**Dexterous robotic humanoid hand, left form**

**Who needs it and why**
- Robotics labs and small humanoid builders, who order from our catalogue and bolt the hand to an arm they already own.
- They want to grasp tools and household objects without designing a hand themselves.

**What it must do**
- Five digits and 17 moving joints: three in each finger, five in the thumb.
- Press with 30 N at any fingertip, including a straight one.
- Carry 147 N (15 kg) on one finger as a hook, across the root of its middle segment.
- Close the fingers from open in 0.6 s, unloaded.
- Keep its grip when the emergency stop cuts the supply.
- Know its pose at switch-on, and read force at each tip up to 20 N.
- Give way at the outer finger joints when knocked on the back.
- Last one million grips.

**Size and mass**
- At most 240 mm from wrist face to longest fingertip.
- Palm at most 100 mm wide, without the thumb.
- 715 g.

**Fits to**
- Arm spigot: 38 mm g6, 8 mm long, 30 mm bore, with a shoulder.
- 2 mm dowel in the shoulder, 21.1 mm from the axis; four radial M3 screws at 90°, 5 mm above the shoulder.
- Only the cable connection and its electronics may reach into the spigot. All drives stay in the hand.
- 24 to 48 V DC, 48 W with all digits moving; CAN bus.

**Environment**
- Dry indoor rooms, -20 to 60 °C.

**Business**
- 300 a year.
- Unit cost below €4,000.
- We have CNC machining, printing, sheet cutting and an assembly room. Suppliers cover casting, forging, plastics and rubber moulding, gears, springs, heat treatment, plating, electronics and standard drive parts.

---

## What 30 N at a straight fingertip costs

The joint count and the cost aim pull against each other. A separate drive for each of 17 joints brings 17 gear motors. In a finger, the smallest useful drive (12 mm motor, worm and bearings) is 44.5 mm long, against a first segment of 31 mm, so it would stand across the next joint.

I drive seven axes: one for each finger and three for the thumb. The other ten joints follow. This is the main choice made for cost, and it saves mass too: the seven motors weigh 150 g.

Coupling has a price. The middle joint follows the knuckle 1:1 and the end joint follows the middle one 13:16, so the knuckle drive does the work of all three. For the longest finger, with the load 13.5 mm beyond the end joint:

30 N × (71.4 + 40.4 + 13.5 × 13/16) mm = 3.7 N m

A single rigid finger would need only 2.1 N m.

## Getting 3.7 N m from a motor that fits a 20 mm pitch

Four fingers inside a 100 mm palm lead to a pitch of 20 mm. Each drive is 18 mm wide over its ears and takes a 16 mm motor. The motor gives 8.5 mN m at peak; through a 48:1 planetary head that is 8.5 × 48 × 0.81 = 0.33 N m.

The grip must survive loss of power, so the drive must lock itself or carry a brake.

| Drive to the knuckle | Peak at the knuckle | Verdict |
|---|---|---|
| 18-tooth worm wheel on the knuckle pin | 0.33 × 0.44 × 18 = 2.6 N m | too weak; with a 100:1 head, 3.7 N m / 6.3 mm = 587 N would put 137 MPa on a bronze tooth, over its 100 |
| Trapezoidal screw, 1 mm lead, pulling a rod | 2π × 0.33 / 1 mm × 0.32 × 0.85 × 5.17 mm = 2.9 N m | too weak |
| Ball screw, same lead | 2π × 0.33 / 1 mm × 0.9 × 0.85 × 5.17 mm = 8.2 N m | runs back without current; needs a brake |
| Worm, wheel, small sprocket and push chains, moving a rod | 2.6 N m / 3.03 mm × 0.85 × 5.17 mm = 3.8 N m | chosen |

The sprocket's 3.03 mm effective radius against the crank's 5.17 mm lever supplies the missing reduction. The rod travels 9.04 mm for 90°. At 50,000 rpm the knuckle turns at 183°/s and closes in 0.49 s. A 100:1 head would take about a second.

The worm's lead angle is 5° and its efficiency 0.44, so it should hold without current; a test under vibration must show it. Two triplex push chains share the rod's 3.68 N m / 5.17 mm = 712 N over six strands, 119 N each. The 1.905 mm chain is good for 120 N in use and breaks at 350 N.

## Outer joints that pull shut and give way

Bar linkages would couple the outer joints, but they push as well as pull, so a knock on the back would go into the bars. Roller chains only pull. Torsion springs at the end joint open the finger and keep the chains taut.

At 30 N the two first chains carry 1.54 N m at the middle joint. On 22-tooth wheels (6.69 mm radius) that is 115 N each if both pull alike, which has to be tested so close to 120 N. On 16 teeth it would be 158 N, over the limit.

The little finger is 1.2 mm narrower and 0.9 mm shallower, and uses 11.2 mm drums instead of wheels 13.8 mm across. A chain at that radius would carry 141 N, so this finger has doubled steel ropes.

## A thumb that carries two of its motors

The thumb turns about an upright axis (opposition), then swings, then flexes. The swing motor stands inside the hollow stem of the yoke and the flexion motor lies in the first segment. Both drive 28-tooth wheels through 100:1 heads.

| Thumb axis | Needed at 30 N | Peak |
|---|---|---|
| Flexion, with its followers | 4.8 N m | 5.1 N m |
| Swing | 30 N × 103.5 mm = 3.1 N m | 3.5 N m |
| Opposition | places the thumb; its worm holds | 1.9 N m |

The highest worm thrust at motor peak is 5.1 N m / 9.8 mm = 520 N, in flexion. A pair of 5 × 11 × 3 angular contact bearings stands 800 N. All seven drives use the same worm and bearings.

## Pieces made 300 sets at a time

| Pieces | Material | Process | What it asks of the shape |
|---|---|---|---|
| Palm frame, drive housings, digit cores, middle links, tips, yoke | aluminium 7075-T6 | milled, yoke turned first | rounded pocket corners |
| Wrist collar, palm shell, first-link shells | aluminium 6061-T6 | turned or milled, anodised | pad seats ramped or radiused |
| Back cover, back surround, thumb sleeve | PA12 | printed | 0.2 mm seams; plain holes in cover and surround, where the screws form their thread |
| Worms, joint sprockets | stainless 420 | turned, milled, hardened | ground journals on the worms |
| Drive sprockets | tool steel O1 | drilled, turned, hardened | seats drilled before the rim is turned |
| Worm wheels, bushes | phosphor bronze | hobbed; turned | teeth without a throat |
| Rods; link plates | 42CrMo4 | milled; laser-cut | reamed pin holes |
| Joint and carrier cheeks | stainless 304 | laser-cut | flat parts |
| Tendon drums | stainless 303 | turned, slotted | slot open across the width |
| Pads, bellows | silicone | moulded | bellows drawn off a mandrel |

Injection tools for the cover, surround and sleeve would be spread over only 300 sets a year, so printing serves the cost aim. Flat cheeks and plates serve it too. Silicone suits the temperature range. Hardened pins in bronze bushes are there for the million grips.

Motors, bearings, chains, ropes, sensors, pins and screws are bought.

## Sensing and wiring

A Hall sensor on each driven axis reads the angle of a magnet's field, so the pose is known at switch-on. Joint and tip sensors plug into the rear of their motor, and one four-core lead runs from each motor to the main board. That board makes 18 V for the motors. The wrist board carries the fuse and surge protection, and the host's plug passes through the spigot.

The thumb's leads have slack inside the bellows.

## Building it and getting back in

1. Fit the opposition drive, stem bearings and thumb to the frame, then the collar.
2. Build each finger with its drive as a module, run it in, and fix it with two M2 screws from behind.
3. Fit the boards and plug in the leads.
4. Fit the surround, palm shell and back cover, then the palm pad, thumb sleeve and bellows.

The palm pad lies on peelable tape and hides the six screws of shell and cover. Once the bonded bellows is cut free, and sleeve, shell, cover, surround and main board are off, a finger module comes away forwards.

In the thumb's carrier, two cheeks and two wheels are drilled and reamed together for their torque pins. They are a matched set and are replaced as one.

## Where it meets the brief, and where it is thin

| Target | Verdict |
|---|---|
| 17 joints | met: 4 × 3 in the fingers and 5 in the thumb |
| 30 N at a tip | missed as a working load: the drive's 3.8 N m against 3.7 is to be tested, but friction in the rod's guide raises the push chains to 140 N a strand while the grip builds, over their 120; the longer crank in the next row makes that 86 N. The thumb's flexion, 5.1 N m against 4.8, is to be tested too |
| 147 N hook | missed as a working load: 147 × (36 + 5) mm = 6.0 N m on a straight finger gives 194 N a strand against 120 (350 to break), and 561 N on a wheel tooth, or 131 MPa against 100; to be tested as an occasional load. The crank's lever must grow to 5.17 × 194 / 120 = 8.4 mm, with a head near 30:1 to keep the speed; that eases the tooth to 81 MPa but puts the strands right at 120 N, so how evenly the six share must be tested. The palm must grow longer for the rod's 9.04 × 8.4 / 5.17 = 14.7 mm of travel, and whether it has the depth must be worked out |
| Close in 0.6 s | to be tested: 0.49 s at no-load speed, before acceleration |
| Grip without supply | to be tested: efficiency below 0.5 locks the worm |
| Pose at switch-on | met for the seven driven axes; the followers have no sensors, so a finger folded by a knock isn't seen. That stays open: the outer joints need sensors, or the buyer must say whether seven axes are enough |
| Tip force to 20 N | to be tested: 25 N sensors, but each reads only what presses on its 5 × 7 mm face; they saturate below the full 30 N. How much of a touch beside that face the pad passes on must be worked out |
| Yields to a knock | met at the outer finger joints: their chains only pull, and the springs resist with just 19 N mm when open (13 in the little finger); the knuckle stays locked |
| One million grips | to be tested |
| 240 mm long, 100 mm palm | met, 213.6 and 87.2 mm; the rod's longer travel adds about 6 mm to the length |
| 715 g | missed: estimated at 785 g. The back cover is printed in PA12 and weighs 15 g, against 41 g milled, while the palm shell, 1.1 mm thick under its pad, stays metal to bear the grip. That leaves 70 g too much; what the longer palm and the hand releases add has to be worked out, and would the buyer accept what remains over 715 g? |
| Wrist fit | met in its sizes: bore 38 mm and 10 mm deep for the 8 mm spigot, dowel 21.1 mm out, four M3 at 5 mm, and only the host's socket and plug inside the spigot; the bore's tolerance for g6 has yet to be set |
| 24 to 48 V, 48 W | to be tested: about 2 A at 24 V while moving, 2.7 A at peak; that is 65 W, and the buyer must say whether the arm can supply it. The CAN bus comes in at the wrist board and is to be tested as well |
| -20 to 60 °C | to be tested |
| €4,000 | not costed; seven motors, printed covers and flat-cut parts serve it, but bought and made parts must be priced before release |

Other trade-offs:
- Rated motor torque is a quarter of peak, so a full grip is made briefly and then held by the worm.
- Without power, a locked finger has no quick release. After an emergency stop it could hold someone's hand fast, so the four finger drives and the thumb's flexion drive each need a release worked by hand, which must not open by itself; its place and mass have to be worked out.
- The push chain's 0.06 mm of backlash becomes about 1.4 mm at a straight fingertip.
- On a level thumb, flexion ends at 49° on the palm.
- The bellows stretches by an estimated 45% at full opposition.
- The finger joints have no seals.
- The printed back cover is about 1.2 mm thick over the motors and keeps in more of their heat than a milled one; knocks and a long warm run have to be tested.

The model below still has the short crank, the 48:1 finger heads, the short palm and no hand release. I won't clear it for sale until the longer crank and the hand release are drawn, they and the printed back cover are tested, all parts are priced, and the hand weighs 715 g or the buyer has accepted what remains over it.

design.py (build123d, millimetres) builds the pieces and their assembly, and ends with product, the parts list, where each made piece names the folder of its shop programs. Part 1 of 4:

FILE: design.py
"""Z runs from the wrist face to the fingertips and the palm looks toward -y. Every digit has a frame of its own with z along it
x along its joint pins and its pads toward -y. Angles about a joint pin start at the back (+y) and pass the tip (+z)."""
import math
from collections import defaultdict, namedtuple
from functools import cache

from build123d import *


TIP_FORCE, HOOK_LOAD = 30, 147

# ---- Palm
COLLAR_D, COLLAR_H, COLLAR_HOLE_Z = 46.5, 14, 5  # four radial M3
# The wrist's spigot is a tube, 38 g6 x 8 long with a bore of 30, whose shoulder meets the end face. The board lies beyond its end, and the host's plug goes through it
COLLAR_BORE, COLLAR_DEPTH, WRIST_OPENING, WRIST_DOWEL = 38, 10, 20, (2, 4, 45)  # the dowel that clocks it: diameter, depth, angle
FOOT_D, FOOT_Z, FOOT_TOP, FOOT_END = 37.5, 13, 20, 1.5  # the frame's register in the collar
FOOT_SCREW_R, FOOT_SCREW_ANGLES = 14.5, (0, 60, 120, 290)  # uneven, so that the collar fits one way only
PALM = (  # z, thumb side, little finger side, front, back, fullness of the front and of the back
    (12, -23.2, 23.2, -23.2, 23.2, 2, 2), (17, -23.8, 23.7, -22, 23.4, 2, 2), (22, -26.5, 25.7, -20.7, 23.5, 2.1, 2.1),
    (30, -35.4, 31.6, -18.5, 23.5, 2.4, 2.25), (36, -40, 35.8, -17, 23.5, 2.7, 2.4), (45, -42.6, 39.4, -15.2, 23.3, 3.2, 2.55),
    (60, -43.4, 42, -14, 22.6, 4, 2.9), (75, -43.5, 43, -13.8, 21.8, 4.6, 3.25), (92, -43.5, 43.4, -13.7, 20.6, 5, 3.9),
    (110, -42.8, 42.5, -12.7, 18.8, 5.4, 4.8), (125, -41.8, 40.8, -10.3, 17.1, 5.5, 5.5), (140, -40.6, 39, -8, 15.3, 5.5, 5.7))
PALM_WALL, TOP_WALL, SEAM = 1.9, 1.2, 0.2  # SEAM: the gap beside a printed cover
PAD_PROUD, PAD_SUNK, PAD_SEAM, SEAT_RAMP = 0.3, 0.8, 0.2, 1.5
PALM_TOP = 6.3  # over each knuckle
PALM_PAD = ((-41, 81, 2.5), (-8, 74.3, 22), (6, 59, 18), (4.3, 38.5, 3), (28, 30.5, 9), (38.5, 45, 30), (41.5, 88, 150), (39.8, 114.6, 3), (28, 114, 30),
            (17, 116.7, 30), (3, 116.8, 40), (-10, 119.3, 35), (-24, 116.6, 40), (-40.3, 116.7, 4))
RIB_PITCH, RIB_GAP, RIB_ANGLE, RIB_FROM, RIB_COUNT = 1.6, 0.65, -19, 41, 57
BOOT_FLANGE = ((-48, 81.5, 0), (-8.5, 73.3, 21), (5, 58.7, 17), (3.3, 36.8, 11), (-13, 25.5, 25), (-48, 21.5, 0))
FLANGE_FOOT, FOOT_RIM = ((-31, 10.5), (3, 36), (3, 90), (-31, 90)), 2.5  # seen from the side, its lower edge climbs toward the back
THUMB_OPENING = ((-48, 78.5, 0), (-8.8, 71.4, 19), (3.2, 58.2, 15), (1.5, 37.8, 9), (-13, 28.2, 22), (-48, 28.2, 0))  # the flange lies on a rim of 1.5 or more all round
KNUCKLE_SLOT = ((-6.1, 12, 0), (-6.1, -3.4, 1.3), (-3, -3.4, 0), (-3, -7.2, 1.3), (3, -7.2, 1.3), (3, -3.4, 0), (6.1, -3.4, 1.3), (6.1, 12, 0))
COVER_EDGE = ((48, 88.5, 0), (38, 88.5, 6), (30.2, 69, 0), (19, 39.3, 9))  # mirrored about x = 0
LIGHT_EDGE = ((30.6, 70, 0), (31.8, 68.4, 0), (20.1, 37.6, 10.6))
FLUTES, FLUTE_R = (-21, -1, 19), 18
FLUTE_ROWS = ((58, 0.8, -0.15), (85, 0.9, 0.35), (112, 0.97, 0.8), (139, 1, 1))  # z, spread across the back, depth
MOTOR_RELIEF = 0.8, 2.5  # inside the back cover: the gap round each finger motor, and the radius in which it runs out
BADGE_AT, BADGE_SIZE, BADGE_Y = 45.7, (25, 7), (22.3, 23.7)
SIDE_RECESS = (52, 67, 5, 0.7)  # in the little finger's side, behind the seam: from, to, width, depth
SURROUND_TABS, TAB_T = ((-2, 3, 76, 84), (6, 12.4, 85, 90.3)), 1  # y and z of the tongues under the shell's and the cover's edge
COVER_SCREWS, ACCESS_D, POST_AT, SURROUND_SCREW = ((-18.8, 80), (18.8, 77.6), (-1.2, 80)), 4.2, (16, 43), (4, 22)
COVER_SEAT = 5.4, 1  # sunk in the frame under each head, so that the screws reach 4 into the printed cover: diameter and depth
POST_END, BLOCK_FRONT, WELL_BACK, FRAME_FRONT, FRAME_BACK, BOARD_Y = -10, 1.3, 7.2, 8.5, 15.5, 16.3
FRAME_OUTLINE = ((-15, FOOT_TOP, 0), (11, FOOT_TOP, 0), (11, 39, 1.5), (22, 40, 3), (27.5, 48, 6), (33, 66, 6), (33, 95.5, 4),
                 (-33, 95.5, 4), (-33, 66, 6), (-28, 44, 6), (-21.5, 31, 0), (-15, 24.5, 0))
FRAME_WINDOW = ((-17, 46.5, 3), (17, 46.5, 3), (21.8, 56, 3), (21.8, 67.8, 1.6), (-21.8, 67.8, 1.6), (-21.8, 56, 3))
FRAME_RIB_TOP = 85  # the ribs between the actuators
BOARD_OUTLINE = ((-17, 39.5, 2), (17, 39.5, 2), (28.5, 62, 3), (28.5, 74.5, 2), (-28.5, 74.5, 2), (-28.5, 62, 3))
BOARD_T, BOARD_SCREWS = 1, ((-21, 72), (21, 72), (0, 42.6))
SOCKETS = {"index": (-18, 65.5), "middle": (-6, 65.5), "ring": (6, 65.5), "little": (18, 65.5), "flexion": (-17, 59),
           "opposition": (17, 59), "swing": (-4, 50), "host": (9, 50.5)}
WRIST_BOARD_D, WRIST_BOARD_T, WRIST_BOARD_SCREWS = 32, 1.2, ((-10, -7.5), (10, 7.5))
WRIST_SOCKET, HOST_SOCKET = (3.6, 0.6), (0, -7.8)
MOTOR_SOCKET, BUS_SOCKET = (6, 2.9, 4.3, 5.5), (12.4, 5.75, 7, 9.8)  # upright JST SH and JST XH of 4 ways: length, width, height, and height with the plug

PITCH, ROLLER, CHAIN_PIN, PLATE_H, PLATE_T, CHAIN_INNER, CHAIN_W, ROW_PITCH = 1.905, 1.2, 0.7, 1.7, 0.25, 1.1, 2.6, 1.85
TOOTH_W, TOOTH_GAP, TOOTH_TIP, HUB_W, EYE_D, EYE_R = 0.9, 1.3, 0.2, 2.9, 0.8, 0.9
Wheel = namedtuple("Wheel", "teeth seats rows bare", defaults=(1, True))  # roller seats from the eye on; bare: beyond them it is cut back to a smooth hub
KNUCKLE_SPROCKET, JOINT_SPROCKET, FINGER_SECTOR, TIP_SPROCKET = Wheel(22, 21, 1, False), Wheel(22, 6), Wheel(13, 5, 1, False), Wheel(16, 6)
THUMB_SPROCKET, THUMB_SECTOR, THUMB_TIP_SPROCKET, DRUM = Wheel(18, 6, 2), Wheel(22, 5), Wheel(18, 6), Wheel(16, 0)
KEY_D, KEY_R, KEY_ANGLE, KEY_L, SHORT_KEY_L, LONG_KEY_L = 1.5, 2.7, 150, 5, 4, 12  # the spring pin that keys a sprocket, from its eye
LINK_KEY_R, LINK_KEY_ANGLES = 3.35, (86, 130)  # two of them, under the pad, tie each wheel of a finger's middle joint to its link
LINK_KEY_X = 7.8  # they are driven until a flat punch lands on the pad's seat, and then end 0.9 short of the core
DRIFT_D, DRIFT_R = 1.8, 3.4  # with the finger straight they can be punched on into two holes of the core, which frees the link
LIGHTENING, LIGHTENING_R = {KNUCKLE_SPROCKET: (30, 90, 210, 270, 330), JOINT_SPROCKET: (75, 135, 195, 255)}, (1.1, 3.6)  # holes in the hubs: their angles from the eye; radius and place
TENDON_D, NIPPLE_D, NIPPLE_R, DRUM_D, NIPPLE_SLOT, NIPPLE_HOOK = 0.6, 1.5, 4.4, 11.2, 1.6, 25  # the slot leans back from the rope's pull
HUB_X = 3  # where the first chains' wheels begin, beside the core

# ---- Worm drives
WORM_BORE = 3, 14.5  # lightens it from the far end: diameter and depth
MODULE, BACKLASH, WORM_D, WORM_L, JOURNAL_D, SHAFT_D, TANG = 0.7, 0.03, 8, 9, 5, 4, (2, 2.2)
BEARING_D, BEARING_W, BEARING_AT = 11, 3, 6.6  # a pair of angular contact 718/5, face to face, from the worm's middle
NOSE_D, NOSE_L, MOTOR_AT, MOTOR_PIN_AT, MOTOR_PIN_R = 12, 4, 9.9, 11.7, 6.2  # every gearhead has the same nose, which holds its output bearing
FINGER_WHEEL, THUMB_WHEEL = (18, 4), (28, 6)  # teeth, width. At the motors' peak the roots shear with 91 MPa at most, of 100 for cast CuSn12Ni (DIN 3996)
LEAD = math.pi * MODULE
LEAD_ANGLE = math.degrees(math.atan(MODULE / WORM_D))
# Slotted brushless motors that idle on 18 V at 50000 rpm. For a second each gives 2.8 uN m for a mm3 of its own can, and a quarter of that without end
Motor = namedtuple("Motor", "d length can stages ratio peak grams boxed")  # diameter; length with the head, and of the motor alone; its own peak in mN m; boxed: its driver stands on its rear
GEAR_MOTORS = {"Finger": Motor(16, 25, 15, 2, 48, 8.5, 25, True), "Flexion": Motor(14, 25.5, 13.5, 3, 100, 5.7, 20, True),
               "Swing": Motor(12, 27.5, 12.5, 3, 100, 3.9, 15.5, False), "Opposition": Motor(12, 25, 12.5, 2, 48, 3.9, 14, False)}
MOTOR_RPM, STAGE_EFFICIENCY, RATED_SHARE, DRIVER_BOX, DRIVER_AT = 50000, 0.9, 0.25, (10, 6, 4.5), 1.8
WORM_EFFICIENCY, ROD_EFFICIENCY = 0.44, 0.85  # greased; under 0.5 a worm locks itself
PLAY, TANG_PLAY, PRESS, WHEEL_PRESS, BEARING_PRESS, BOND = 0.03, 0.08, 0.02, 0.03, 0.01, 0.02  # BOND: the gap for retaining compound
LEAD_IN = 0.3

# ---- Joint sensors. Each reads the direction of a passing magnet's field, which turns one way over the whole travel
HALL_SENSOR, MAGNET, MAGNET_SEAT = (4, 3, 1.4), (3, 1.5), 3.1
SENSOR_SOCKET, SENSOR_SOCKET_X = (2, 3.6, 3, 4.5), 2.6  # two keyed sockets, sunk in each motor's driver: for its joint's sensor and its digit's tip sensor

# ---- Finger actuator, from the knuckle
KNUCKLE_Y, JOINT_Y, KNUCKLE_R, KNUCKLE_RANGE = -1.7, -1, 2.8, 90
CRANK_R, CRANK_ANGLE, CRANK_EYE = 6.3, 127, 2.3
ROD_Y, ROD_W, ROD_H, ROD_PLAY, ANCHOR_Z, ROD_FLAT = -6.3, 5.3, 4.6, 0.1, -23, 2.1
ROD_PIN_Y, ROD_PIN_Z, HEAD_W, HEAD_FOOT, HEAD_GROOVE = -7.2, -1.2, 3.3, (-5.7, -3.5), 0.35  # the rod's bright head, which lies in the palm's slot
LINK_T, LINK_EYE, LINK_PLAY = 1.2, 1.8, 0.05  # two plates, pressed on two pins as in a chain, join the head to the crank
DRIVE_TEETH, DRIVE_Z, DRIVE_ROW, DRIVE_L, DRIVE_SEAT, DRIVE_NECK, DRIVE_TOOTH_W, PUSH_ROLLERS = 10, -42.7, 5.15, 15, 6.6, 4.2, 0.95, 10
FLANK_RELIEF = 1.5, 0.3  # a wider round this far outside each seat, which lets the straight chain run in and out with 0.06 of backlash
HOUSING_X, HOUSING_FRONT, HOUSING_BACK, HOUSING_TOP, HOUSING_END, HOUSING_CHAMFER = 8, -7.25, 13.75, -7.8, -58.5, 3
DRIVE_EAR_X, DRIVE_EAR_Z = 9, (DRIVE_Z - 5, DRIVE_Z + 6)
CRADLE_BACK, CRADLE_PLAY = 3.4, 0.1  # beyond its nose the motor lies in an open cradle
GUIDE_Z, ROD_RUN_OUT, GUIDE_WALL, GUIDE_T, GUIDE_SCREWS = (-20.6, -15.2), 1.5, 0.9, 2, (-52.3, -56)
HOUSING_SCREWS, SHELL_SCREW = ((3.9, -38.5), (0, -55.8)), (5.8, -17)  # of the upper pair, the one toward the hand's middle is used
TAIL_X, TAIL_Y, TAIL_Z, TONGUE_X, TONGUE_GAP = 6.3, 1.8, (-53.7, -34.5), 2.6, (-1, 7.8)  # round the worm the housing is narrow, and lies between two ribs of the frame
HALL_FLOOR, MAGNET_Z, MAGNET_PROUD = -1.85, -18.2, 0.5

# ---- Digits
CORE_X, FORK_X, NECK_X, SLOT_X, CHANNEL_X, LANE_Y, WINDOW_Y = 2.9, 5.95, 2.5, 1.5, 1.7, 5.3, -6.2
JOINT_PIN, TIP_PIN, WHEEL_PIN, BUSH_WALL = 3, 2, 2.5, 0.5
JOINT_HOLE, TIP_HOLE, WHEEL_HOLE = JOINT_PIN - PRESS, TIP_PIN - PRESS, WHEEL_PIN - PRESS
CORE_BUSH, CHEEK_BUSH, TIP_BUSH, EAR_BUSH = 5.9, 1.4, 5, 2  # lengths
EAR_R, TIP_EAR_R, FORK_DEPTH, LANE_DEPTH, CORE_R, SHELL_SCREWS = 4.2, 4.55, 6.3, 7.8, 5.2, (12.9, 16.4)
SHELL_GROOVE = 3.5, 7.1  # inside a first link's back, for the sensor's lead: half width and floor
SEAM_SLANT, JOINT_GAP = 25.6, 0.15  # the straight seam between a finger's first and middle link
LINK_ASIDE = 6.5  # slid back so far along that seam, the middle link's skirts uncover the joint's pin
# The links' flanks are closed skirts. An end joint's pin lies between them in two steel cheeks, whose tails straddle a tongue of their link. Two keys go right through
# link, tails and tongue under the pad; in a finger the chain runs between them. The tails' outer faces are free, so that the sheet's thickness takes no part in the fit
# Thickness, inner face, eye and its hole; from the pin, the tail's front, back and end, the keys and the tongue's top; the play on each side of the tongue, and the slots beside it
Cheek = namedtuple("Cheek", "t x r hole tail keys mouth play slot")
FINGER_CHEEK = Cheek(0.8, NECK_X + 0.05, 3.3, TIP_HOLE, (-5.4, 1, -10.5), ((-4, -9), (-0.5, -6.1)), -4.5, PLAY, 1.6)
THUMB_CHEEK = Cheek(1, HUB_W / 2, 4, TIP_PIN + 2 * BUSH_WALL, (-6.9, 0, 14.8), ((-5.3, 13), (-1.7, 13)), 6.7, 0.05, 2.6)  # pressed on until they meet the sprocket's hub
TAIL_GAP = 0.2  # the slots go so much deeper than the tails
FINGER_PAD_PROUD, FINGER_PAD_SUNK, NAIL_DEPTH, FINGER_FULL = 0.25, 0.85, 0.4, (3.3, 2.6)
PAD_RIM = 1.2, 0.3  # width and depth of a pad's thinner rim, which clears the cutter's radius in its seat
Spring = namedtuple("Spring", "wire pitch coils preload inner fork")  # preload in degrees; from and to across the joint
FINGER_SPRING, THUMB_SPRING = Spring(0.5, 0.51, 4, 90, 3.35, 6.3), Spring(0.6, 0.61, 4, 55, 3.55, 7.1)  # a pair holds the open joint with 19 and 24 N mm
LITTLE_SPRING = Spring(0.4, 0.41, 4, 150, 3.35, 5.7)  # finer, for a fork that is as much slimmer as its link; 13 N mm
COIL_R, LEG, LEG_HOLE, ARBOR_D, ARBOR_BORE = 3.9, 8, 1.5, 6.7, 2.1
SENSOR, SENSOR_Z, FLEX_HOLE, FLEX_Y = (5, 7, 1.4), 13.5, 2.9, 3.4  # the holes pass the lead's plug
# Lengths from pin to pin, how much slimmer, the wheels of the first chains and of the middle chain, and the angles of their eyes at which the chains have whole links
Digit = namedtuple("Digit", "first middle tip slim root wheel sector end eyes spring")
INDEX = Digit(31, 22.9, 25.7, 0, KNUCKLE_SPROCKET, JOINT_SPROCKET, FINGER_SECTOR, TIP_SPROCKET, (-200.6, 129.4, -30, 90), FINGER_SPRING)
MIDDLE = INDEX._replace(middle=26.9)
LITTLE = Digit(27.5, 21.5, 25.2, 0.6, DRUM, DRUM, FINGER_SECTOR, TIP_SPROCKET, (-200.6, 40, -30, 97.3), LITTLE_SPRING)
THUMB = Digit(35.9, 30.6, 36.6, 0, THUMB_SPROCKET, THUMB_SPROCKET, THUMB_SECTOR, THUMB_TIP_SPROCKET, (-22.1, 110, 21.4, 120.7), THUMB_SPRING)
FINGERS = {"index": (-30, 127.5, INDEX), "middle": (-10, 130, MIDDLE), "ring": (10, 127.5, INDEX), "little": (30, 125, LITTLE)}
SECTOR_FLAT, SECTOR_BACK, POCKET_X, POCKET_FLOOR = 2.9, 4.3, 5.4, 3.4

# ---- Thumb
PIVOT, THUMB_Z, THUMB_ANGLE = (-11.5, -4.2), 57, 39
OPPOSITION_RANGE, SWING_RANGE, FLEXION_RANGE = (-21, 74), (-33, 27), (0, 64)  # at any opposition and swing the root clears the shell by 1.5 and the index finger's actuator by 1
SWING_Y, FLEXION_AT, WHEEL_PIN_R, HEEL_R, WHEEL_MAGNET_R = 3, (-3.3, 31.3), 6.2, 2.5, 6.6
SECTOR_SPARE = 26  # the two wheels on the carrier keep their teeth only this many degrees beyond the worm's travel, which leaves the bellows its room
STEM_D, STEM_BEARING, STEM_BOSS_R, STEM_Z, STEM_LIP, OPPOSITION_Z = 15, (21, 4), 11.7, (24, 40), (19.5, 0.8), 32  # 6702
STEM_KEYS, STEM_KEY, RING_SCREW_R, RING_SCREWS = (240, 290), (2, 4), 12, (45, 135)  # the keys stand where the worm never comes
CHEEK_X, CHEEK_R, YOKE_EAR_X, YOKE_EAR_R = (1.5, 3), 4.3, 5.8, 4
THUMB_EAR_X, BLOCK_X, BARREL_R, SLEEVE_SCREW, SLEEVE_SEAT, SLEEVE_PEG = (7.7, 9.8), 11.2, 6.4, (7.2, 44), 12.8, (12.2, 79)
THUMB_ROOT_R, THUMB_END_R, THUMB_END_EDGES = 5, 4.45, (198, 311)  # the ears of its middle link and of its tip, and where the two edges of the tip's ear face
THUMB_RIM = 2  # under the sleeve the middle link's back starts so far beyond its pin, and the sensor's lead passes between it and the motor
THUMB_MIDDLE = ((-6, 9.4, -10.6, 7), (8, 9.6, -10.9, 8.6), (19, 9.6, -10.9, 9.4), (28, 9.2, -10.8, 8), (38, 8.9, -10.6, 7))  # z, half width, front, back
THUMB_TIP = ((-6, 9.1, -12.6, 7.8), (4, 9.1, -13.1, 7.1), (14, 9, -13.4, 6.3), (24, 8.5, -13, 4.9))
SLEEVE = ((40, 19, -15, 23.6), (47, 18.3, -14.8, 22.7), (58, 16.2, -14.2, 21.1), (70, 13.6, -12.4, 18.1), (80, 11.8, -8.5, 14.3), (89, 10, -4, 10.2))
SLEEVE_WALL, CUFF, SLEEVE_START, SLEEVE_SLANT, CUFF_BARB = 1.2, 46.4, 42.6, 4, (1, 0.4)  # a ring under the bellows' cuff: length and height
SLEEVE_MOUTH = ((-20, 59.5, 0), (-3.5, 60, 2.5), (-3.5, 69.5, 1.5), (1, 72.5, 2), (3.5, 78, 3), (10, 82, 2), (12, 90, 0), (12, 99, 0), (-20, 99, 0))
BOOT_RINGS = (  # at each fold: x and y on the palm's side, x and y on the outer side, lowest and highest z
    (-28.3, -42.8, -54.6, -14.3, 32.8, 72.2), (-21, -37.5, -50.8, -10, 30.8, 72.4), (-14, -32, -47.5, -6.5, 29, 72.6),
    (-7, -26, -45.2, -4.2, 27.5, 73), (0.5, -18, -41.8, -2.2, 26.5, 73.5), (4.5, -9, -37.5, -0.5, 26.2, 74.3))
BOOT_WALL, CUFF_STEP, FOLD_DEPTH = 1.2, 1.45, (2.3, 3.9, 0.9)  # on the palm's side, on the outer side, where it draws out most, and above and below
FOLD_SHAPE = ((-0.5, 0, 0), (-0.25, 0.17, -0.11), (-0.11, 0.72, -0.15), (0, 1, 0), (0.11, 0.72, 0.15), (0.25, 0.17, 0.11))  # along a pitch: place, share of the depth, and the inside's shift on the steep outer side
BOOT_LAP, BOOT_BEAD = (4, 41, 72), (1.3, 0.6)  # how far back, and between what heights, it laps over the surround; width and height of the bead that hooks in there


# ---- Sketching

def polar(r, angle, centre=(0, 0)):
    return centre[0] + r * math.cos(math.radians(angle)), centre[1] + r * math.sin(math.radians(angle))


def direction(a, b):
    return math.degrees(math.atan2(b[1] - a[1], b[0] - a[0]))


def pitch_r(teeth):
    return PITCH / 2 / math.sin(math.pi / teeth)


def outline(corners):
    """A face through corners (u, v) or (u, v, radius)."""
    points, turns = [Vector(c[0], c[1]) for c in corners], []
    for k, (p, c) in enumerate(zip(points, corners)):
        r = c[2] if len(c) > 2 else 0
        a, b = (points[k - 1] - p).normalized(), (points[(k + 1) % len(points)] - p).normalized()
        half = math.radians(a.get_angle(b)) / 2
        turns.append((p + a * r / math.tan(half), p + (a + b).normalized() * (r / math.sin(half) - r), p + b * r / math.tan(half)) if r else (p,))
    edges = [Edge.make_three_point_arc(*t) for t in turns if len(t) > 1]
    edges += [Edge.make_line(t[-1], u[0]) for t, u in zip(turns, turns[1:] + turns[:1]) if (t[-1] - u[0]).length > 1e-6]
    return Face(Wire.combine(edges)[0])


def disc(r, centre=(0, 0)):
    return Face(Wire.make_circle(r, Plane((*centre, 0))))


def oblong(u0, u1, v0, v1, r=0):
    return outline([(u0, v0, r), (u1, v0, r), (u1, v1, r), (u0, v1, r)])


def tapered(a, ra, b, rb):
    """Two discs and all between their tangents."""
    way, lean = direction(a, b), math.degrees(math.acos((ra - rb) / math.dist(a, b)))
    round_a, round_b = [polar(ra, way + t, a) for t in (lean, 180, -lean)], [polar(rb, way + t, b) for t in (-lean, 0, lean)]
    return Face(Wire([Edge.make_three_point_arc(*round_a), Edge.make_line(round_a[-1], round_b[0]), Edge.make_three_point_arc(*round_b), Edge.make_line(round_b[-1], round_a[0])]))


def on_tangent(r, angle, u):
    """The point at u of the tangent that touches a circle round the origin at `angle`."""
    c, s = polar(1, angle)
    return u, (r - u * c) / s


def ear(r, a, b):
    """The corner in which the tangents at the angles a and b meet, rounded to their circle."""
    return *polar(r / math.cos(math.radians(b - a) / 2), (a + b) / 2), r


def mirrored(corners):
    return [*corners, *[(-c[0], *c[1:]) for c in reversed(corners)]]


def shifted(corners, du, dv):
    return [(c[0] + du, c[1] + dv, *c[2:]) for c in corners]


def along(axis, sketch, start, end, mode=Mode.ADD):
    """Extrudes a sketch along X (drawn in y, z), Y (drawn in x, z) or Z (drawn in x, y)."""
    low = min(start, end)
    plane, way = {"X": (Plane.YZ.offset(low), (1, 0, 0)), "Y": (Plane.XZ.offset(-low), (0, 1, 0)), "Z": (Plane.XY.offset(low), (0, 0, 1))}[axis]
    sketches = sketch if isinstance(sketch, list) else [sketch]
    return extrude([plane.location * s for s in sketches], amount=abs(end - start), dir=way, mode=mode)


def spun(corners):
    """A half section (radius, z), to revolve about z."""
    return Plane.XZ.location * outline(corners)


Bore = namedtuple("Bore", "at way d depth kind mouth", defaults=("drill", 0))  # kind: drill, ream, tap, flat (bottomed) or bore; mouth: across its countersink
X, Y, Z = Vector(1, 0, 0), Vector(0, 1, 0), Vector(0, 0, 1)
THREAD_PITCH = {1.6: 0.35, 2: 0.4, 3: 0.5}


def thread_depth(bore):
    return bore.depth - 2 * THREAD_PITCH[bore.d]


def drill(bores):
    """Cuts holes; all but the flat-bottomed end in a drill's point, and a thread stands at its major diameter."""
    for b in bores:
        r = b.d / 2
        core = r - THREAD_PITCH[b.d] / 2 if b.kind == "tap" else r
        mouth = [(0, -1), (b.mouth / 2, -1), (b.mouth / 2, 0), (r, b.mouth / 2 - r)] if b.mouth else [(0, 0), (r, 0)]
        thread = [(r, thread_depth(b)), (core, thread_depth(b))] if b.kind == "tap" else []
        section = spun([*mouth, *thread, (core, b.depth), (0, b.depth + (0 if b.kind in ("flat", "bore") else 0.6 * core))])
        place = Plane(b.at, z_dir=b.way)
        revolve(place.location * section, Axis(place.origin, place.z_dir), mode=Mode.SUBTRACT)


def threads(bores):
    return [{"male": False, "d": b.d, "pitch": THREAD_PITCH[b.d], "from": tuple(b.at), "to": tuple(Vector(b.at) + b.way * thread_depth(b))} for b in bores if b.kind == "tap"]


def cross(at, half, d, kind="ream"):
    """A hole along x through a piece that is 2 x half wide."""
    return Bore((half, *at), -X, d, 2 * half + 0.5, kind)


# ---- Sculpted bodies

def blend(rows, z):
    """The row at z, on curves that pass through the given rows and never overshoot them."""
    rates = [[(v - u) / (b[0] - a[0]) for u, v in zip(a, b)] for a, b in zip(rows, rows[1:])]
    slopes = [rates[0], *([2 * p * q / (p + q) if p * q > 0 else 0 for p, q in zip(a, b)] for a, b in zip(rates, rates[1:])), rates[-1]]
    k = min(max(sum(r[0] <= z for r in rows) - 1, 0), len(rows) - 2)
    h = rows[k + 1][0] - rows[k][0]
    t = (z - rows[k][0]) / h
    return [(1 + 2 * t) * (1 - t) ** 2 * a + t * (1 - t) ** 2 * h * p + t * t * (3 - 2 * t) * b + t * t * (t - 1) * h * q
            for a, b, p, q in zip(rows[k], rows[k + 1], slopes[k], slopes[k + 1])]


def steps(start, end, count):
    return [start + (end - start) * k / count for k in range(count + 1)]


def ring(points):
    return Wire([Edge.make_spline(points, periodic=True, parameters=list(range(len(points) + 1)))])


def section(z, x0, x1, y0, y1, front, back, mid=0, count=24):
    """A rounded outline at height z, widest at y = mid. Fullness 2 is an ellipse and 6 nearly square."""
    points = []
    for angle in steps(90, 450, count)[:-1]:
        c, s = polar(1, angle)
        n = back if s > 0 else front
        r = (abs(c) ** n + abs(s) ** n) ** (-1 / n)
        points.append(Vector((x0 + x1) / 2 + (x1 - x0) / 2 * r * c, mid + (y1 - mid if s > 0 else mid - y0) * r * s, z))
    return ring(points)


def palm_row(z, grow):
    row, ahead = blend(PALM, z), blend(PALM, z + 1)
    return [*[row[i] + way * grow * math.hypot(1, ahead[i] - row[i]) for i, way in ((1, -1), (2, 1), (3, -1), (4, 1))], *row[5:]]


@cache
def palm_skin(grow=0):
    """The palm's outer body, or one that lies `grow` outside it."""
    return Solid.make_loft([section(z, *palm_row(z, grow), count=48) for z in steps(PALM[0][0], PALM[-1][0], 24)])


def palm_y(x, z, side, grow=0):
    """Where the palm's front (side -1) or back (side 1) lies."""
    x0, x1, y0, y1, front, back = palm_row(z, grow)
    y, n = (y1, back) if side > 0 else (y0, front)
    return y * (1 - abs((2 * x - x0 - x1) / (x1 - x0)) ** n) ** (1 / n)


@cache
def palm_crown(wall=0):
    """All that lies under the palm's top edge, which follows the knuckles and rolls over toward the front."""
    tops = [(x + dx, z + PALM_TOP - wall) for x, z, _ in FINGERS.values() for dx in (-4, 4)]
    tops = [(-50, tops[0][1] - 1), *tops, (50, tops[-1][1] - 1)]
    sections = []
    for x in steps(-48, 48, 24):
        top = blend(tops, x)[1]
        sections.append(Plane.YZ.offset(x).location * outline([(-30, 0), (30, 0), (30, top), (-6.3 + wall / 2, top, 9 - wall), (-30 + wall / 2, top - 41)]).outer_wire())
    return Solid.make_loft(sections)


@cache
def limb_skin(rows, grow=0, end=None, full=FINGER_FULL, mid=0):
    """A digit's link through rows (z, half width, front, back); with `end` it closes there in a dome."""
    stations = [blend(rows, z) for z in steps(rows[0][0], rows[-1][0], 10 if end else 6)]
    stations = [(z, w + grow, y0 - grow, y1 + grow) for z, w, y0, y1 in stations]
    if end:
        z, w, y0, y1 = stations[-1]
        for angle in (14, 28, 42, 56, 69, 81):
            f, rise = polar(1, angle)
            f = f ** 0.85 * (1 - 0.12 * rise)
            stations.append((z + (end + grow - z) * rise / math.sin(math.radians(81)), w * f, mid + (y0 - mid) * f, mid + (y1 - mid) * f))
    return Solid.make_loft([section(z, -w, w, y0, y1, *full, mid) for z, w, y0, y1 in stations])


# ---- Chains and their wheels

def centres(wheel):
    return (wheel[0] * MODULE + WORM_D) / 2


def rod_pin_z(angle):
    """Where the rod's pin stands when the knuckle is bent by `angle`."""
    y, z = polar(CRANK_R, CRANK_ANGLE + angle, KNUCKLE)
    return z - math.sqrt(LINK_L ** 2 - (y - ROD_PIN_Y) ** 2)


KNUCKLE, ROD_PIN = (KNUCKLE_Y, 0), (ROD_PIN_Y, ROD_PIN_Z)
CRANK = polar(CRANK_R, CRANK_ANGLE, KNUCKLE)
LINK_L = math.dist(CRANK, ROD_PIN)
ROD_STROKE, STRAIGHT_LEVER = round(ROD_PIN_Z - rod_pin_z(KNUCKLE_RANGE), 2), (ROD_PIN_Z - rod_pin_z(0.1)) / math.radians(0.1)
HALL_Z = round(MAGNET_Z - ROD_STROKE / 2, 1)
DRIVE = (ROD_Y + pitch_r(DRIVE_TEETH), DRIVE_Z)
MOTOR_Y = DRIVE[0] + centres(FINGER_WHEEL)
Run = namedtuple("Run", "start teeth eye end end_teeth end_eye rows")  # a chain leaves the fixed wheel at its back and meets the next link's at its front


def first_run(d):
    return Run((FLEXION_AT[0] if d is THUMB else KNUCKLE_Y, 0), d.root.teeth, d.eyes[0], (JOINT_Y, d.first), d.wheel.teeth, d.eyes[1], d.root.rows)


def middle_run(d):
    return Run((JOINT_Y, 0), d.sector.teeth, d.eyes[2], (JOINT_Y, d.middle), d.end.teeth, d.eyes[3], 1)


def leaving_angle(run):
    return direction(run.start, run.end) - math.degrees(math.acos((pitch_r(run.teeth) + pitch_r(run.end_teeth)) / math.dist(run.start, run.end)))


def chain_pins(run):
    leave, first, second = leaving_angle(run), 360 / run.teeth, 360 / run.end_teeth
    wound = [polar(pitch_r(run.teeth), run.eye + k * first, run.start) for k in range(int((leave - run.eye) / first + 0.3) + 1)]
    wrapped = [polar(pitch_r(run.end_teeth), run.end_eye + k * second, run.end) for k in range(int((leave + 180 - run.end_eye) / second + 0.3), -1, -1)]
    a, b = Vector(wound[-1]), Vector(wrapped[0])
    return [*map(Vector, wound), *[a + (b - a) * t for t in steps(0, 1, round((b - a).length / PITCH))[1:-1]], *map(Vector, wrapped)]


def row_places(rows):
    return [(k - (rows - 1) / 2) * ROW_PITCH for k in range(rows)]


def plate_packs(rows):
    """From and to, across a chain, of the plates beside and between its rows."""
    faces = [x + way * CHAIN_INNER / 2 for x in row_places(rows) for way in (-1, 1)]
    faces = [faces[0] - 2 * PLATE_T, *faces, faces[-1] + 2 * PLATE_T]
    return list(zip(faces[::2], faces[1::2]))


def hub_width(wheel):
    return HUB_W + (wheel.rows - 1) * (ROW_PITCH - 0.15)


def plates(pins):
    """The side plates of a length of chain, as one sketch."""
    with BuildSketch() as row:
        with Locations(*pins):
            Circle(PLATE_H / 2)
        with Locations(*[Location((a + b) / 2, math.degrees(math.atan2((b - a).Y, (b - a).X))) for a, b in zip(pins, pins[1:])]):
            Rectangle(PITCH, ROLLER)
    return row.sketch.face()


@cache
def make_chain(run):
    """The end pins carry no roller: they pass through the eyes of the two wheels."""
    pins = chain_pins(run)
    side, row = plates(pins), row_places(run.rows)[-1]
    with BuildPart() as chain:
        for x0, x1 in plate_packs(run.rows):
            along("X", side, x0, x1)
        along("X", [disc(ROLLER / 2, (p.X, p.Y)) for p in pins[1:-1]], -row - CHAIN_INNER / 2, row + CHAIN_INNER / 2)
        along("X", [disc(CHAIN_PIN / 2, (p.X, p.Y)) for p in pins], -row - CHAIN_W / 2, row + CHAIN_W / 2)
    return chain.part


@cache
def make_tendon():
    """The little finger has a doubled rope where the others have their first chains."""
    run, r = first_run(LITTLE), pitch_r(DRUM.teeth)
    leave = leaving_angle(run)
    with BuildPart() as tendon:
        for x in (-TENDON_D / 2 - PLAY, TENDON_D / 2 + PLAY):
            wound = [(x, *polar(r, a, run.start)) for a in steps(run.eye, leave, 2)]
            wrapped = [(x, *polar(r, a, run.end)) for a in steps(leave + 180, run.end_eye, 2)]
            with BuildLine() as path:
                ThreePointArc(*wound)
                Line(wound[-1], wrapped[0])
                ThreePointArc(*wrapped)
            with BuildSketch(Plane(wound[0], z_dir=(0, *polar(1, run.eye + 90)))):
                Circle(TENDON_D / 2)
            sweep(path=path.line)
        along("X", [disc(NIPPLE_D / 2 - PLAY, polar(NIPPLE_R, run.eye, run.start)), disc(NIPPLE_D / 2 - PLAY, polar(NIPPLE_R, run.end_eye, run.end))], -CHAIN_W / 2, CHAIN_W / 2)
    return tendon.part


@cache
def make_push_chain():
    """Triplex, with an end eye; its plates butt on their backs, so that it pushes too. It lies in a straight track."""
    pins = [Vector(ROD_Y, DRIVE_Z + PITCH * k) for k in range(8, 8 - PUSH_ROLLERS, -1)]
    edge, side = plate_packs(3)[-1][1], plates([Vector(ROD_Y, DRIVE_Z + PITCH * 9), *pins])
    with BuildPart() as chain:
        for x0, x1 in plate_packs(3):
            along("X", side, x0, x1)
        along("X", [disc(ROLLER / 2, (p.X, p.Y)) for p in pins], -edge, edge)
        along("X", disc(ROD_H / 2, (ROD_Y, ANCHOR_Z)), -edge - 0.05, edge + 0.05)
        drill([cross((ROD_Y, ANCHOR_Z), edge + 1, JOINT_HOLE)])
    return chain.part


def roller_seats(wheel, eye=0):
    return [polar(pitch_r(wheel.teeth), eye + 360 * k / wheel.teeth) for k in range(1, wheel.seats + 1)]


def rim_outline(wheel, eye=0):
    """One row of teeth, with the eye that takes the chain's end pin."""
    r = pitch_r(wheel.teeth)
    tip, hub, end = r + TOOTH_TIP, r - 1, eye + 360 * (wheel.seats + 0.6) / wheel.teeth
    with BuildSketch() as rim:
        Circle(tip)
        if wheel.bare:
            add(outline([(0, 0), *[polar(2 * r, a) for a in steps(eye, end, 2)]]), mode=Mode.INTERSECT)
            add([tapered((0, 0), hub, polar(r, eye), EYE_R), outline([(0, 0), polar(tip, end), polar(hub, end + math.degrees(math.acos(hub / tip)))])])
        else:
            add(disc(EYE_R, polar(r, eye)))
        add([disc(EYE_D / 2, polar(r, eye)), *[disc(TOOTH_GAP / 2, p) for p in roller_seats(wheel, eye)]], mode=Mode.SUBTRACT)
    return rim.sketch.face()


def key_at(centre, eye):
    return polar(KEY_R, eye + KEY_ANGLE, centre)


def link_keys(centre, turn=0):
    return [polar(LINK_KEY_R, angle + turn, centre) for angle in LINK_KEY_ANGLES]


def hub_bores(wheel):
    """For its keys, and to lighten it. The drum serves at a knuckle and at a middle joint, and has the key holes for both."""
    keys = [key_at((0, 0), 0)] * (wheel != JOINT_SPROCKET) + [p for d in (INDEX, LITTLE) if wheel == d.wheel for p in link_keys((0, 0), -d.eyes[1])]
    holes = [(p, KEY_D) for p in keys] + [(polar(LIGHTENING_R[1], angle), 2 * LIGHTENING_R[0]) for angle in LIGHTENING.get(wheel, ())]
    return [Bore((*p, hub_width(wheel) / 2), -Z, d, hub_width(wheel) + 0.5) for p, d in holes]


@cache
def make_sprocket(wheel):
    with BuildPart() as sprocket:
        Cylinder(pitch_r(wheel.teeth) - 1, hub_width(wheel))
        for z in row_places(wheel.rows):
            along("Z", rim_outline(wheel), z - TOOTH_W / 2, z + TOOTH_W / 2)
        Cylinder(JOINT_PIN / 2, hub_width(wheel), mode=Mode.SUBTRACT)
        drill(hub_bores(wheel))
    return sprocket.part


@cache
def make_sector(d):
    """The fixed wheel of an end joint's chain. It slides on the joint's pin, and its flat lies on the floor of the core's slot."""
    r = pitch_r(d.sector.teeth)
    with BuildPart() as sector:
        Cylinder(r - 1, HUB_W)
        along("Z", rim_outline(d.sector, d.eyes[2]), -TOOTH_W / 2, TOOTH_W / 2)
        along("Z", oblong(-2 * r, PLAY - SECTOR_FLAT, -2 * r, 2 * r), -HUB_W, HUB_W, Mode.SUBTRACT)
        if d is THUMB:  # the end of the flexion motor lies behind it
            along("Z", oblong(SECTOR_BACK, 2 * r, -2 * r, 0.2), -HUB_W, HUB_W, Mode.SUBTRACT)
        Cylinder((JOINT_PIN + PLAY) / 2, HUB_W, mode=Mode.SUBTRACT)
    return sector.part


DRUM_GROOVE = pitch_r(DRUM.teeth) - TENDON_D / 2, 2 * TENDON_D + 0.3


@cache
def make_tendon_drum():
    """The tendon's nipple drops into a hooked slot, and the rope's pull keeps it there."""
    floor, groove = DRUM_GROOVE
    with BuildPart() as drum:
        Cylinder(DRUM_D / 2, HUB_W)
        revolve(spun([(floor, -groove / 2), (DRUM_D, -groove / 2), (DRUM_D, groove / 2), (floor, groove / 2)]), Axis.Z, mode=Mode.SUBTRACT)
        along("Z", tapered((NIPPLE_R, 0), NIPPLE_SLOT / 2, polar(3, -NIPPLE_HOOK, (NIPPLE_R, 0)), NIPPLE_SLOT / 2), -HUB_W, HUB_W, Mode.SUBTRACT)
        Cylinder(JOINT_PIN / 2, HUB_W, mode=Mode.SUBTRACT)
        drill(hub_bores(DRUM))
    return drum.part


DRIVE_ROWS, DRIVE_TIP, DRIVE_SEAT_L = [DRIVE_ROW + x for x in row_places(3)], pitch_r(DRIVE_TEETH) + TOOTH_TIP - PLAY, FINGER_WHEEL[1] - 0.2


@cache
def make_drive_sprocket():
    r, (relief, out) = pitch_r(DRIVE_TEETH), FLANK_RELIEF
    with BuildPart() as sprocket:
        with Locations(*[(0, 0, way * row) for row in DRIVE_ROWS for way in (-1, 1)]):
            Cylinder(DRIVE_TIP, DRIVE_TOOTH_W)
        with PolarLocations(r, DRIVE_TEETH):
            Cylinder(TOOTH_GAP / 2, DRIVE_L, mode=Mode.SUBTRACT)
        with PolarLocations(r + out, DRIVE_TEETH):
            Cylinder(relief / 2, DRIVE_L, mode=Mode.SUBTRACT)
        Cylinder(DRIVE_NECK / 2, DRIVE_L)
        Cylinder((DRIVE_SEAT + WHEEL_PRESS) / 2, DRIVE_SEAT_L)
        Cylinder(TIP_PIN / 2 + BUSH_WALL, DRIVE_L, mode=Mode.SUBTRACT)
    return sprocket.part


# ---- Worm drives

@cache
def make_worm():
    tip, root, slope = WORM_D / 2 + MODULE, WORM_D / 2 - 1.25 * MODULE, math.tan(math.radians(20))
    end, journal = BEARING_AT + BEARING_W, (JOURNAL_D + BEARING_PRESS) / 2
    half = [(journal - LEAD_IN, end), (journal, end - LEAD_IN), (journal, BEARING_AT), (root - 0.05, BEARING_AT), (root - 0.05, WORM_L / 2 + 0.3), (tip, WORM_L / 2 - 0.3)]
    gap = [(r, way * (LEAD / 4 + (r - WORM_D / 2) * slope)) for r, way in ((root, -1), (tip + 0.1, -1), (tip + 0.1, 1), (root, 1))]
    turn = Solid.sweep(spun(gap), Edge.make_helix(LEAD, LEAD, WORM_D / 2), is_frenet=True)
    with BuildPart() as worm:
        revolve(spun([(0, end), *half, *[(r, -z) for r, z in reversed(half)], (0, -end)]), Axis.Z)
        for k in range(-3, 3):
            add(turn.moved(Pos(0, 0, k * LEAD)), mode=Mode.SUBTRACT, clean=False)
        along("Y", oblong(-TANG[0] / 2, TANG[0] / 2, end - TANG[1], end + 1), -JOURNAL_D, JOURNAL_D, Mode.SUBTRACT)  # takes the tang of the motor's shaft
        drill([Bore((0, 0, -end), Z, *WORM_BORE)])
    return worm.part


def gear_rim(teeth, width):
    """Involute teeth that lean at the worm's lead angle; a tooth points along +x in the middle plane. The hob cuts no throat."""
    r, pressure = MODULE * teeth / 2, math.radians(20)
    base, root = r * math.cos(pressure), r - 1.25 * MODULE
    involute = lambda a: math.tan(a) - a
    half = lambda q: math.degrees((LEAD / 2 - BACKLASH) / (2 * r) + involute(pressure) - involute(math.acos(min(1, base / q))))
    twist, edges = math.degrees(width * math.tan(math.radians(LEAD_ANGLE)) / r), []
    for middle in steps(-twist / 2, 360 - twist / 2, teeth)[:-1]:
        up, down, after = ([(*polar(q, middle + turn + way * half(q)), -width / 2) for q in (root, r, r + MODULE)] for way, turn in ((-1, 0), (1, 0), (-1, 360 / teeth)))
        edges += [Edge.make_three_point_arc(*up), Edge.make_line(up[-1], down[-1]), Edge.make_three_point_arc(*down[::-1]), Edge.make_line(down[0], after[0])]
    return Solid.extrude_linear_with_rotation(Face(Wire(edges)), (0, 0, 0), (0, 0, width), twist)

@cache
def make_finger_wheel():
    with BuildPart() as wheel:
        add(gear_rim(*FINGER_WHEEL))
        drill([Bore((0, 0, FINGER_WHEEL[1] / 2), -Z, DRIVE_SEAT, FINGER_WHEEL[1] + 0.5, "bore", DRIVE_SEAT + 2 * LEAD_IN)])
    return wheel.part


SWING_AT = SWING_Y, centres(THUMB_WHEEL)
CARRIER_ANGLE = direction(SWING_AT, FLEXION_AT)
# Each of the carrier's wheels is drawn with its heel along +x, toward the other. Its axis, the heel's angle, and from where to where the worm travels round it
CARRIER_WHEELS = {"Swing": (SWING_AT, CARRIER_ANGLE, (270 - SWING_RANGE[1], 270 - SWING_RANGE[0])), "Flexion": (FLEXION_AT, CARRIER_ANGLE - 180, FLEXION_RANGE)}


def wheel_pin_bore(at, top):
    """Drilled and reamed in one go through cheek, wheel and cheek, from the upper cheek's face."""
    return Bore((*at, top), -Z, WHEEL_HOLE, 2 * CHEEK_X[1] + 0.5, "ream")


def carrier_wheel_bores(kind):
    """For the axis' pin, the pin that takes the torque, and the magnet, which faces its sensor in the middle of the range."""
    (_, heel, travel), face = CARRIER_WHEELS[kind], THUMB_WHEEL[1] / 2
    return [Bore((0, 0, face), -Z, JOINT_HOLE, 2 * face + 0.5, "ream"), wheel_pin_bore((WHEEL_PIN_R, 0), CHEEK_X[1]),
            Bore((*polar(WHEEL_MAGNET_R, sum(travel) / 2 - heel), face), -Z, MAGNET_SEAT, MAGNET[1], "flat")]


@cache
def carrier_wheel_blank(kind):
    """A sector that ends between two teeth, with a rebate in each face for a cheek."""
    (_, heel, (start, end)), (teeth, width) = CARRIER_WHEELS[kind], THUMB_WHEEL
    pitch, root, tip = 360 / teeth, MODULE * (teeth - 2.5) / 2, MODULE * (teeth + 2) / 2
    start, end = ((round((angle - heel) / pitch - 0.5) + 0.5) * pitch for angle in (start - SECTOR_SPARE, end + SECTOR_SPARE))
    lean = math.degrees(math.acos(CHEEK_R / root))
    with BuildSketch() as shape:
        add(outline([(0, 0), polar(CHEEK_R, start - lean), polar(root, start), *[polar(2 * tip, a) for a in steps(start, end, 3)], polar(root, end), polar(CHEEK_R, end + lean)]))
        add(tapered((0, 0), CHEEK_R, (WHEEL_PIN_R, 0), HEEL_R))
    with BuildPart() as blank:
        along("Z", shape.sketch.face(), -width / 2, width / 2)
        for way in (-1, 1):
            along("Z", tapered((0, 0), CHEEK_R + 0.15, (tip, 0), CHEEK_R + 0.15), way * CHEEK_X[0], way * width, Mode.SUBTRACT)
    return blank.part


@cache
def make_carrier_wheel(kind):
    with BuildPart() as wheel:
        add(gear_rim(*THUMB_WHEEL))
        add(carrier_wheel_blank(kind), mode=Mode.INTERSECT)
        drill(carrier_wheel_bores(kind))
    return wheel.part


STEM_SEAT = STEM_D + PLAY
STEM_HUB = STEM_D / 2 + 1, STEM_Z[1] - STEM_Z[0] - 2 * STEM_BEARING[1] - 0.1  # stands between the bearings' inner rings


def stem_key_bores(r, depth, z=0, turn=0):
    return [Bore((*polar(r, a - turn), z), Vector(polar(-1, a - turn)), STEM_KEY[0], depth) for a in STEM_KEYS]


def opposition_wheel_bores():
    return [Bore((0, 0, STEM_HUB[1] / 2), -Z, STEM_SEAT, STEM_HUB[1] + 0.5, "bore", STEM_SEAT + 2 * LEAD_IN), *stem_key_bores(MODULE * (THUMB_WHEEL[0] + 2) / 2, 3.5)]


@cache
def make_opposition_wheel():
    with BuildPart() as wheel:
        add(gear_rim(*THUMB_WHEEL))
        Cylinder(*STEM_HUB)
        drill(opposition_wheel_bores())
    return wheel.part


NOSE_MOUTH = MOTOR_AT + NOSE_L - 0.1  # the bore ends just short of a thicker motor's shoulder


def drive_bores(centre, way, mouth):
    """The stepped bore for a motor's nose with its worm and bearings, which go in along `way` from `mouth` before the worm's middle."""
    at, step, end = Vector(centre) - way * mouth, Vector(centre) - way * MOTOR_AT, MOTOR_AT + BEARING_AT + BEARING_W
    return [Bore(at, way, NOSE_D + BOND, mouth - MOTOR_AT, "bore", NOSE_D + 2 * LEAD_IN), Bore(step, way, BEARING_D + BOND, end, "bore", BEARING_D + 2 * LEAD_IN), Bore(step, way, BEARING_D - 2, end + 0.4, "flat")]


# ---- Finger actuator

def key_holes(places, half, fork):
    return [Bore((way * half, *p), -X * way, KEY_D, half - fork + 0.3) for way in (-1, 1) for p in places]


def housing_bores():
    (x, upper), (_, lower) = HOUSING_SCREWS
    return [cross(KNUCKLE, HOUSING_X, JOINT_HOLE), *key_holes([key_at(KNUCKLE, INDEX.eyes[0])], HOUSING_X, FORK_X), cross(DRIVE, DRIVE_EAR_X, TIP_HOLE),
            cross((MOTOR_Y - MOTOR_PIN_R, DRIVE_Z + MOTOR_PIN_AT), HOUSING_X, TIP_HOLE), Bore((0, ROD_Y, GUIDE_Z[1]), -Z, ROD_H - 0.1, GUIDE_Z[1] - GUIDE_Z[0] + 1),
            *drive_bores((0, MOTOR_Y, DRIVE_Z), -Z, NOSE_MOUTH), *[Bore((u, HOUSING_BACK, z), -Y, 2, 4.6, "tap") for u, z in ((-x, upper), (x, upper), (0, lower))],
            *[Bore((0, HOUSING_FRONT, z), Y, 1.6, 5, "tap") for z in GUIDE_SCREWS], Bore((SHELL_SCREW[0], HOUSING_FRONT, SHELL_SCREW[1]), Y, 2, 6.4, "tap")]


def rod_way():
    """The broached guide, with a groove for the rod's magnet."""
    w, h, magnet = (ROD_W + ROD_PLAY) / 2, (ROD_H + ROD_PLAY) / 2, MAGNET[0] / 2 + 0.15
    return shifted(mirrored([(w, -h), (w, h), (magnet, h), (magnet, h + MAGNET_PROUD + 0.15)]), 0, ROD_Y)


@cache
def make_actuator_housing():
    """Motor and worm lie behind the rod and the two chain tracks; two ears carry the knuckle pin, and two the drive sprocket's."""
    (low, high), back, shoulder = GUIDE_Z, ROD_Y + ROD_H / 2, DRIVE_Z + NOSE_MOUTH
    track, wheel, guide, turn = 2 * ROD_Y - HOUSING_FRONT, FINGER_WHEEL[1] / 2 + 0.1, ROD_W / 2 + GUIDE_WALL, ANCHOR_Z - ROD_STROKE - ROD_H / 2 - 0.3
    groove, floor = rod_way()[3]
    with BuildPart() as housing:
        along("Z", outline(mirrored([(HOUSING_X, HOUSING_FRONT), (HOUSING_X, HOUSING_BACK - HOUSING_CHAMFER), (HOUSING_X - HOUSING_CHAMFER, HOUSING_BACK)])), HOUSING_END, shoulder)
        along("X", oblong(HOUSING_FRONT, CRADLE_BACK, shoulder, HOUSING_TOP), -HOUSING_X, HOUSING_X)
        along("Z", oblong(-guide, guide, ROD_Y - ROD_H / 2 - GUIDE_WALL, ROD_Y, 0.8), low, high)  # the rod's guide
        along("X", oblong(-12, back + ROD_PLAY / 2, high, 0), -FORK_X, FORK_X, Mode.SUBTRACT)  # room for head and link; its floor backs the rod against the link's lean
        for way in (-1, 1):
            along("X", outline([(HOUSING_FRONT, HOUSING_TOP), (CRADLE_BACK, HOUSING_TOP), (KNUCKLE_Y + 3.3, 3, 3), (KNUCKLE_Y - 3, 3, 3)]), way * FORK_X, way * HOUSING_X)
            along("X", outline([(20, TAIL_Z[1]), (TAIL_Y, TAIL_Z[1], 3.1), (TAIL_Y, DRIVE_EAR_Z[0]), (-12, DRIVE_EAR_Z[0]), (-12, HOUSING_END), (20, HOUSING_END)]), way * TAIL_X, way * HOUSING_X, Mode.SUBTRACT)
            along("X", oblong(-12, 20, HOUSING_END, TAIL_Z[0]), way * TONGUE_X, way * HOUSING_X, Mode.SUBTRACT)
            along("X", oblong(track, TAIL_Y, *DRIVE_EAR_Z), way * HOUSING_X, way * DRIVE_EAR_X)
            along("X", oblong(-12, track, HOUSING_END, turn), way * wheel, way * HOUSING_X, Mode.SUBTRACT)  # a chain's track
        along("X", oblong(*TONGUE_GAP, HOUSING_END - 2, TAIL_Z[0], 1.3), -HOUSING_X, HOUSING_X, Mode.SUBTRACT)
        along("Z", disc(GEAR_MOTORS["Finger"].d / 2 + CRADLE_PLAY, (0, MOTOR_Y)), shoulder, 4, Mode.SUBTRACT)
        along("X", oblong(-12, back + 0.15, turn, low), -HOUSING_X, HOUSING_X, Mode.SUBTRACT)  # the rod and the chains' eyes
        along("Y", oblong(-DRIVE_L / 2 - 0.1, DRIVE_L / 2 + 0.1, DRIVE_Z - 4.2, DRIVE_Z + 4.2, 1.3), HOUSING_FRONT, DRIVE[0] + 3.5, Mode.SUBTRACT)  # the drive sprocket
        for reach, y in ((7.9, DRIVE[0] + 4.2), (6.4, DRIVE[0] + 7.3)):  # the wheel
            along("Y", oblong(-wheel, wheel, DRIVE_Z - reach, DRIVE_Z + reach, 1.3), HOUSING_FRONT, y, Mode.SUBTRACT)
        along("X", oblong(-12, back + 0.15, DRIVE_Z, turn), -wheel, wheel, Mode.SUBTRACT)
        along("Y", oblong(-groove, groove, MAGNET_Z - ROD_STROKE - 2, 0, 1.3), ROD_Y, floor, Mode.SUBTRACT)  # the magnet
        along("Y", oblong(-HALL_SENSOR[0] / 2 - 0.1, HALL_SENSOR[0] / 2 + 0.1, HALL_Z - 1.6, HALL_Z + 1.6, 1.3), HOUSING_FRONT, HALL_FLOOR, Mode.SUBTRACT)  # the sensor
        along("Y", oblong(0, 12, HALL_Z - 0.85, HALL_Z + 0.85), HOUSING_FRONT, HALL_FLOOR - 1, Mode.SUBTRACT)  # its lead
        along("Z", outline(rod_way()), low - ROD_RUN_OUT, high, Mode.SUBTRACT)
        drill(housing_bores())
    return housing.part


def guide_bores():
    return [Bore((0, -z, GUIDE_T), -Z, 1.8, GUIDE_T + 0.5, "drill", 3.2) for z in GUIDE_SCREWS]


def guide_outline():
    wheel, top, wide = FINGER_WHEEL[1] / 2 + 0.3, -DRIVE_Z - 5.5, HOUSING_X - 0.2
    return mirrored([(1.2, -HOUSING_END - 0.2, 1), (TAIL_X, -GUIDE_SCREWS[0], 1), (TAIL_X, -DRIVE_EAR_Z[0], 1), (wide, -DRIVE_EAR_Z[0] - 2, 1), (wide, top, 1), (wheel, top, 0.5), (wheel, -DRIVE_Z + 6.4, 0.5)])


@cache
def make_chain_guide():
    """Backs both push chains where the sprocket bears on them."""
    with BuildPart() as guide:
        along("Z", outline(guide_outline()), 0, GUIDE_T)
        drill(guide_bores())
    return guide.part


ROD_EYE = ROD_PIN_Y - ROD_Y, ROD_PIN_Z
HEAD_FRONT = ROD_EYE[0] - LINK_EYE


def rod_bores():
    return [cross(ROD_EYE, HEAD_W / 2, TIP_PIN + PLAY), cross((0, ANCHOR_Z), ROD_FLAT, JOINT_HOLE), Bore((0, ROD_H / 2, MAGNET_Z), -Y, MAGNET_SEAT, MAGNET[1] - MAGNET_PROUD, "flat")]


@cache
def make_rod():
    """Its head is a grooved tongue on a wider foot."""
    h, (low, high), end, top, back = ROD_H / 2, HEAD_FOOT, ANCHOR_Z - ROD_H / 2, ROD_PIN_Z + LINK_EYE, ROD_EYE[0] + LINK_EYE
    with BuildPart() as rod:
        along("X", outline([(h, end, 1.5), (h, high), (back, top - 2 * LINK_EYE + 0.8), (back, top, LINK_EYE), (HEAD_FRONT, top, LINK_EYE), (HEAD_FRONT, low), (-h, low), (-h, end, 1.5)]), -ROD_W / 2, ROD_W / 2)
        for way in (-1, 1):
            along("X", oblong(-ROD_H, ROD_H, high, top + 1), way * HEAD_W / 2, way * ROD_W, Mode.SUBTRACT)
            along("X", oblong(-h, h, end, ANCHOR_Z + h + 0.1), way * ROD_FLAT, way * ROD_W, Mode.SUBTRACT)
        along("Z", outline([(0, HEAD_FRONT + HEAD_GROOVE), (-2 * HEAD_GROOVE, HEAD_FRONT - HEAD_GROOVE), (2 * HEAD_GROOVE, HEAD_FRONT - HEAD_GROOVE)]), low, top, Mode.SUBTRACT)
        drill(rod_bores())
    return rod.part


def link_bores():
    return [Bore((x, 0, LINK_T), -Z, TIP_HOLE, LINK_T + 0.5, "ream") for x in (0, LINK_L)]


def link_outline():
    return tapered((0, 0), LINK_EYE, (LINK_L, 0), LINK_EYE)


@cache
def make_link_plate():
    with BuildPart() as plate:
        along("Z", link_outline(), 0, LINK_T)
        drill(link_bores())
    return plate.part


@cache
def make_bush(bore, length):
    """Its bore closes as it is pressed in, and the same reamer then goes through again."""
    r, out = (bore + PLAY) / 2, bore / 2 + BUSH_WALL + PRESS / 2
    with BuildPart() as bush:
        revolve(spun([(r, -length / 2), (out - 0.15, -length / 2), (out, 0.3 - length / 2), (out, length / 2 - 0.3), (out - 0.15, length / 2), (r, length / 2)]), Axis.Z)
    return bush.part


def spring_path(s, hand):
    """`hand`: 1 for right, -1 for left."""
    coil = Edge.make_helix(s.pitch, s.coils * s.pitch, COIL_R, (0, 0, -s.coils * s.pitch / 2))
    path = [Edge.make_line(coil @ 0 - (coil % 0) * LEG, coil @ 0), coil, Edge.make_line(coil @ 1, coil @ 1 + (coil % 1) * LEG)]
    return path if hand > 0 else [edge.mirror(Plane.XY) for edge in path]


@cache
def make_opening_spring(s, hand):
    """A torsion spring on the end joint, which closing winds up; it opens the outer joints and keeps their chains taut."""
    with BuildPart() as spring:
        for edge in spring_path(s, hand):
            sweep(Plane(edge @ 0, z_dir=edge % 0).location * disc(s.wire / 2), edge, is_frenet=True)
    return spring.part


def arbor_length(s):
    return s.fork - s.inner - 0.1


@cache
def make_arbor(s):
    """Centres a spring's coils on the end of the joint's pin."""
    with BuildPart() as arbor:
        Cylinder(ARBOR_D / 2, arbor_length(s))
        Cylinder(ARBOR_BORE / 2, arbor_length(s), mode=Mode.SUBTRACT)
    return arbor.part


# ---- Links of the digits

def slimmed(rows, d):
    return tuple((z, w - d.slim, y0 + d.slim / 2, y1 - d.slim) for z, w, y0, y1 in rows)


def first_skin(d, grow=0):
    return limb_skin(slimmed(((5, 8.9, -10, 9.1), (20, 8.9, -10, 8.8), (d.first + 2, 8.55, -9.6, 8.4)), d), grow)


def middle_skin(d, grow=0):
    if d is THUMB:
        return limb_skin(THUMB_MIDDLE, grow, full=(3, 2.4))
    return limb_skin(slimmed(((-6, 8.5, -9.4, 8.6), (7, 8.85, -9.45, 8.1), (d.middle - 8, 8.4, -9.45, 7.6), (d.middle, 7.85, -9.3, 7.25), (d.middle + 6, 7.6, -9.2, 7)), d), grow)
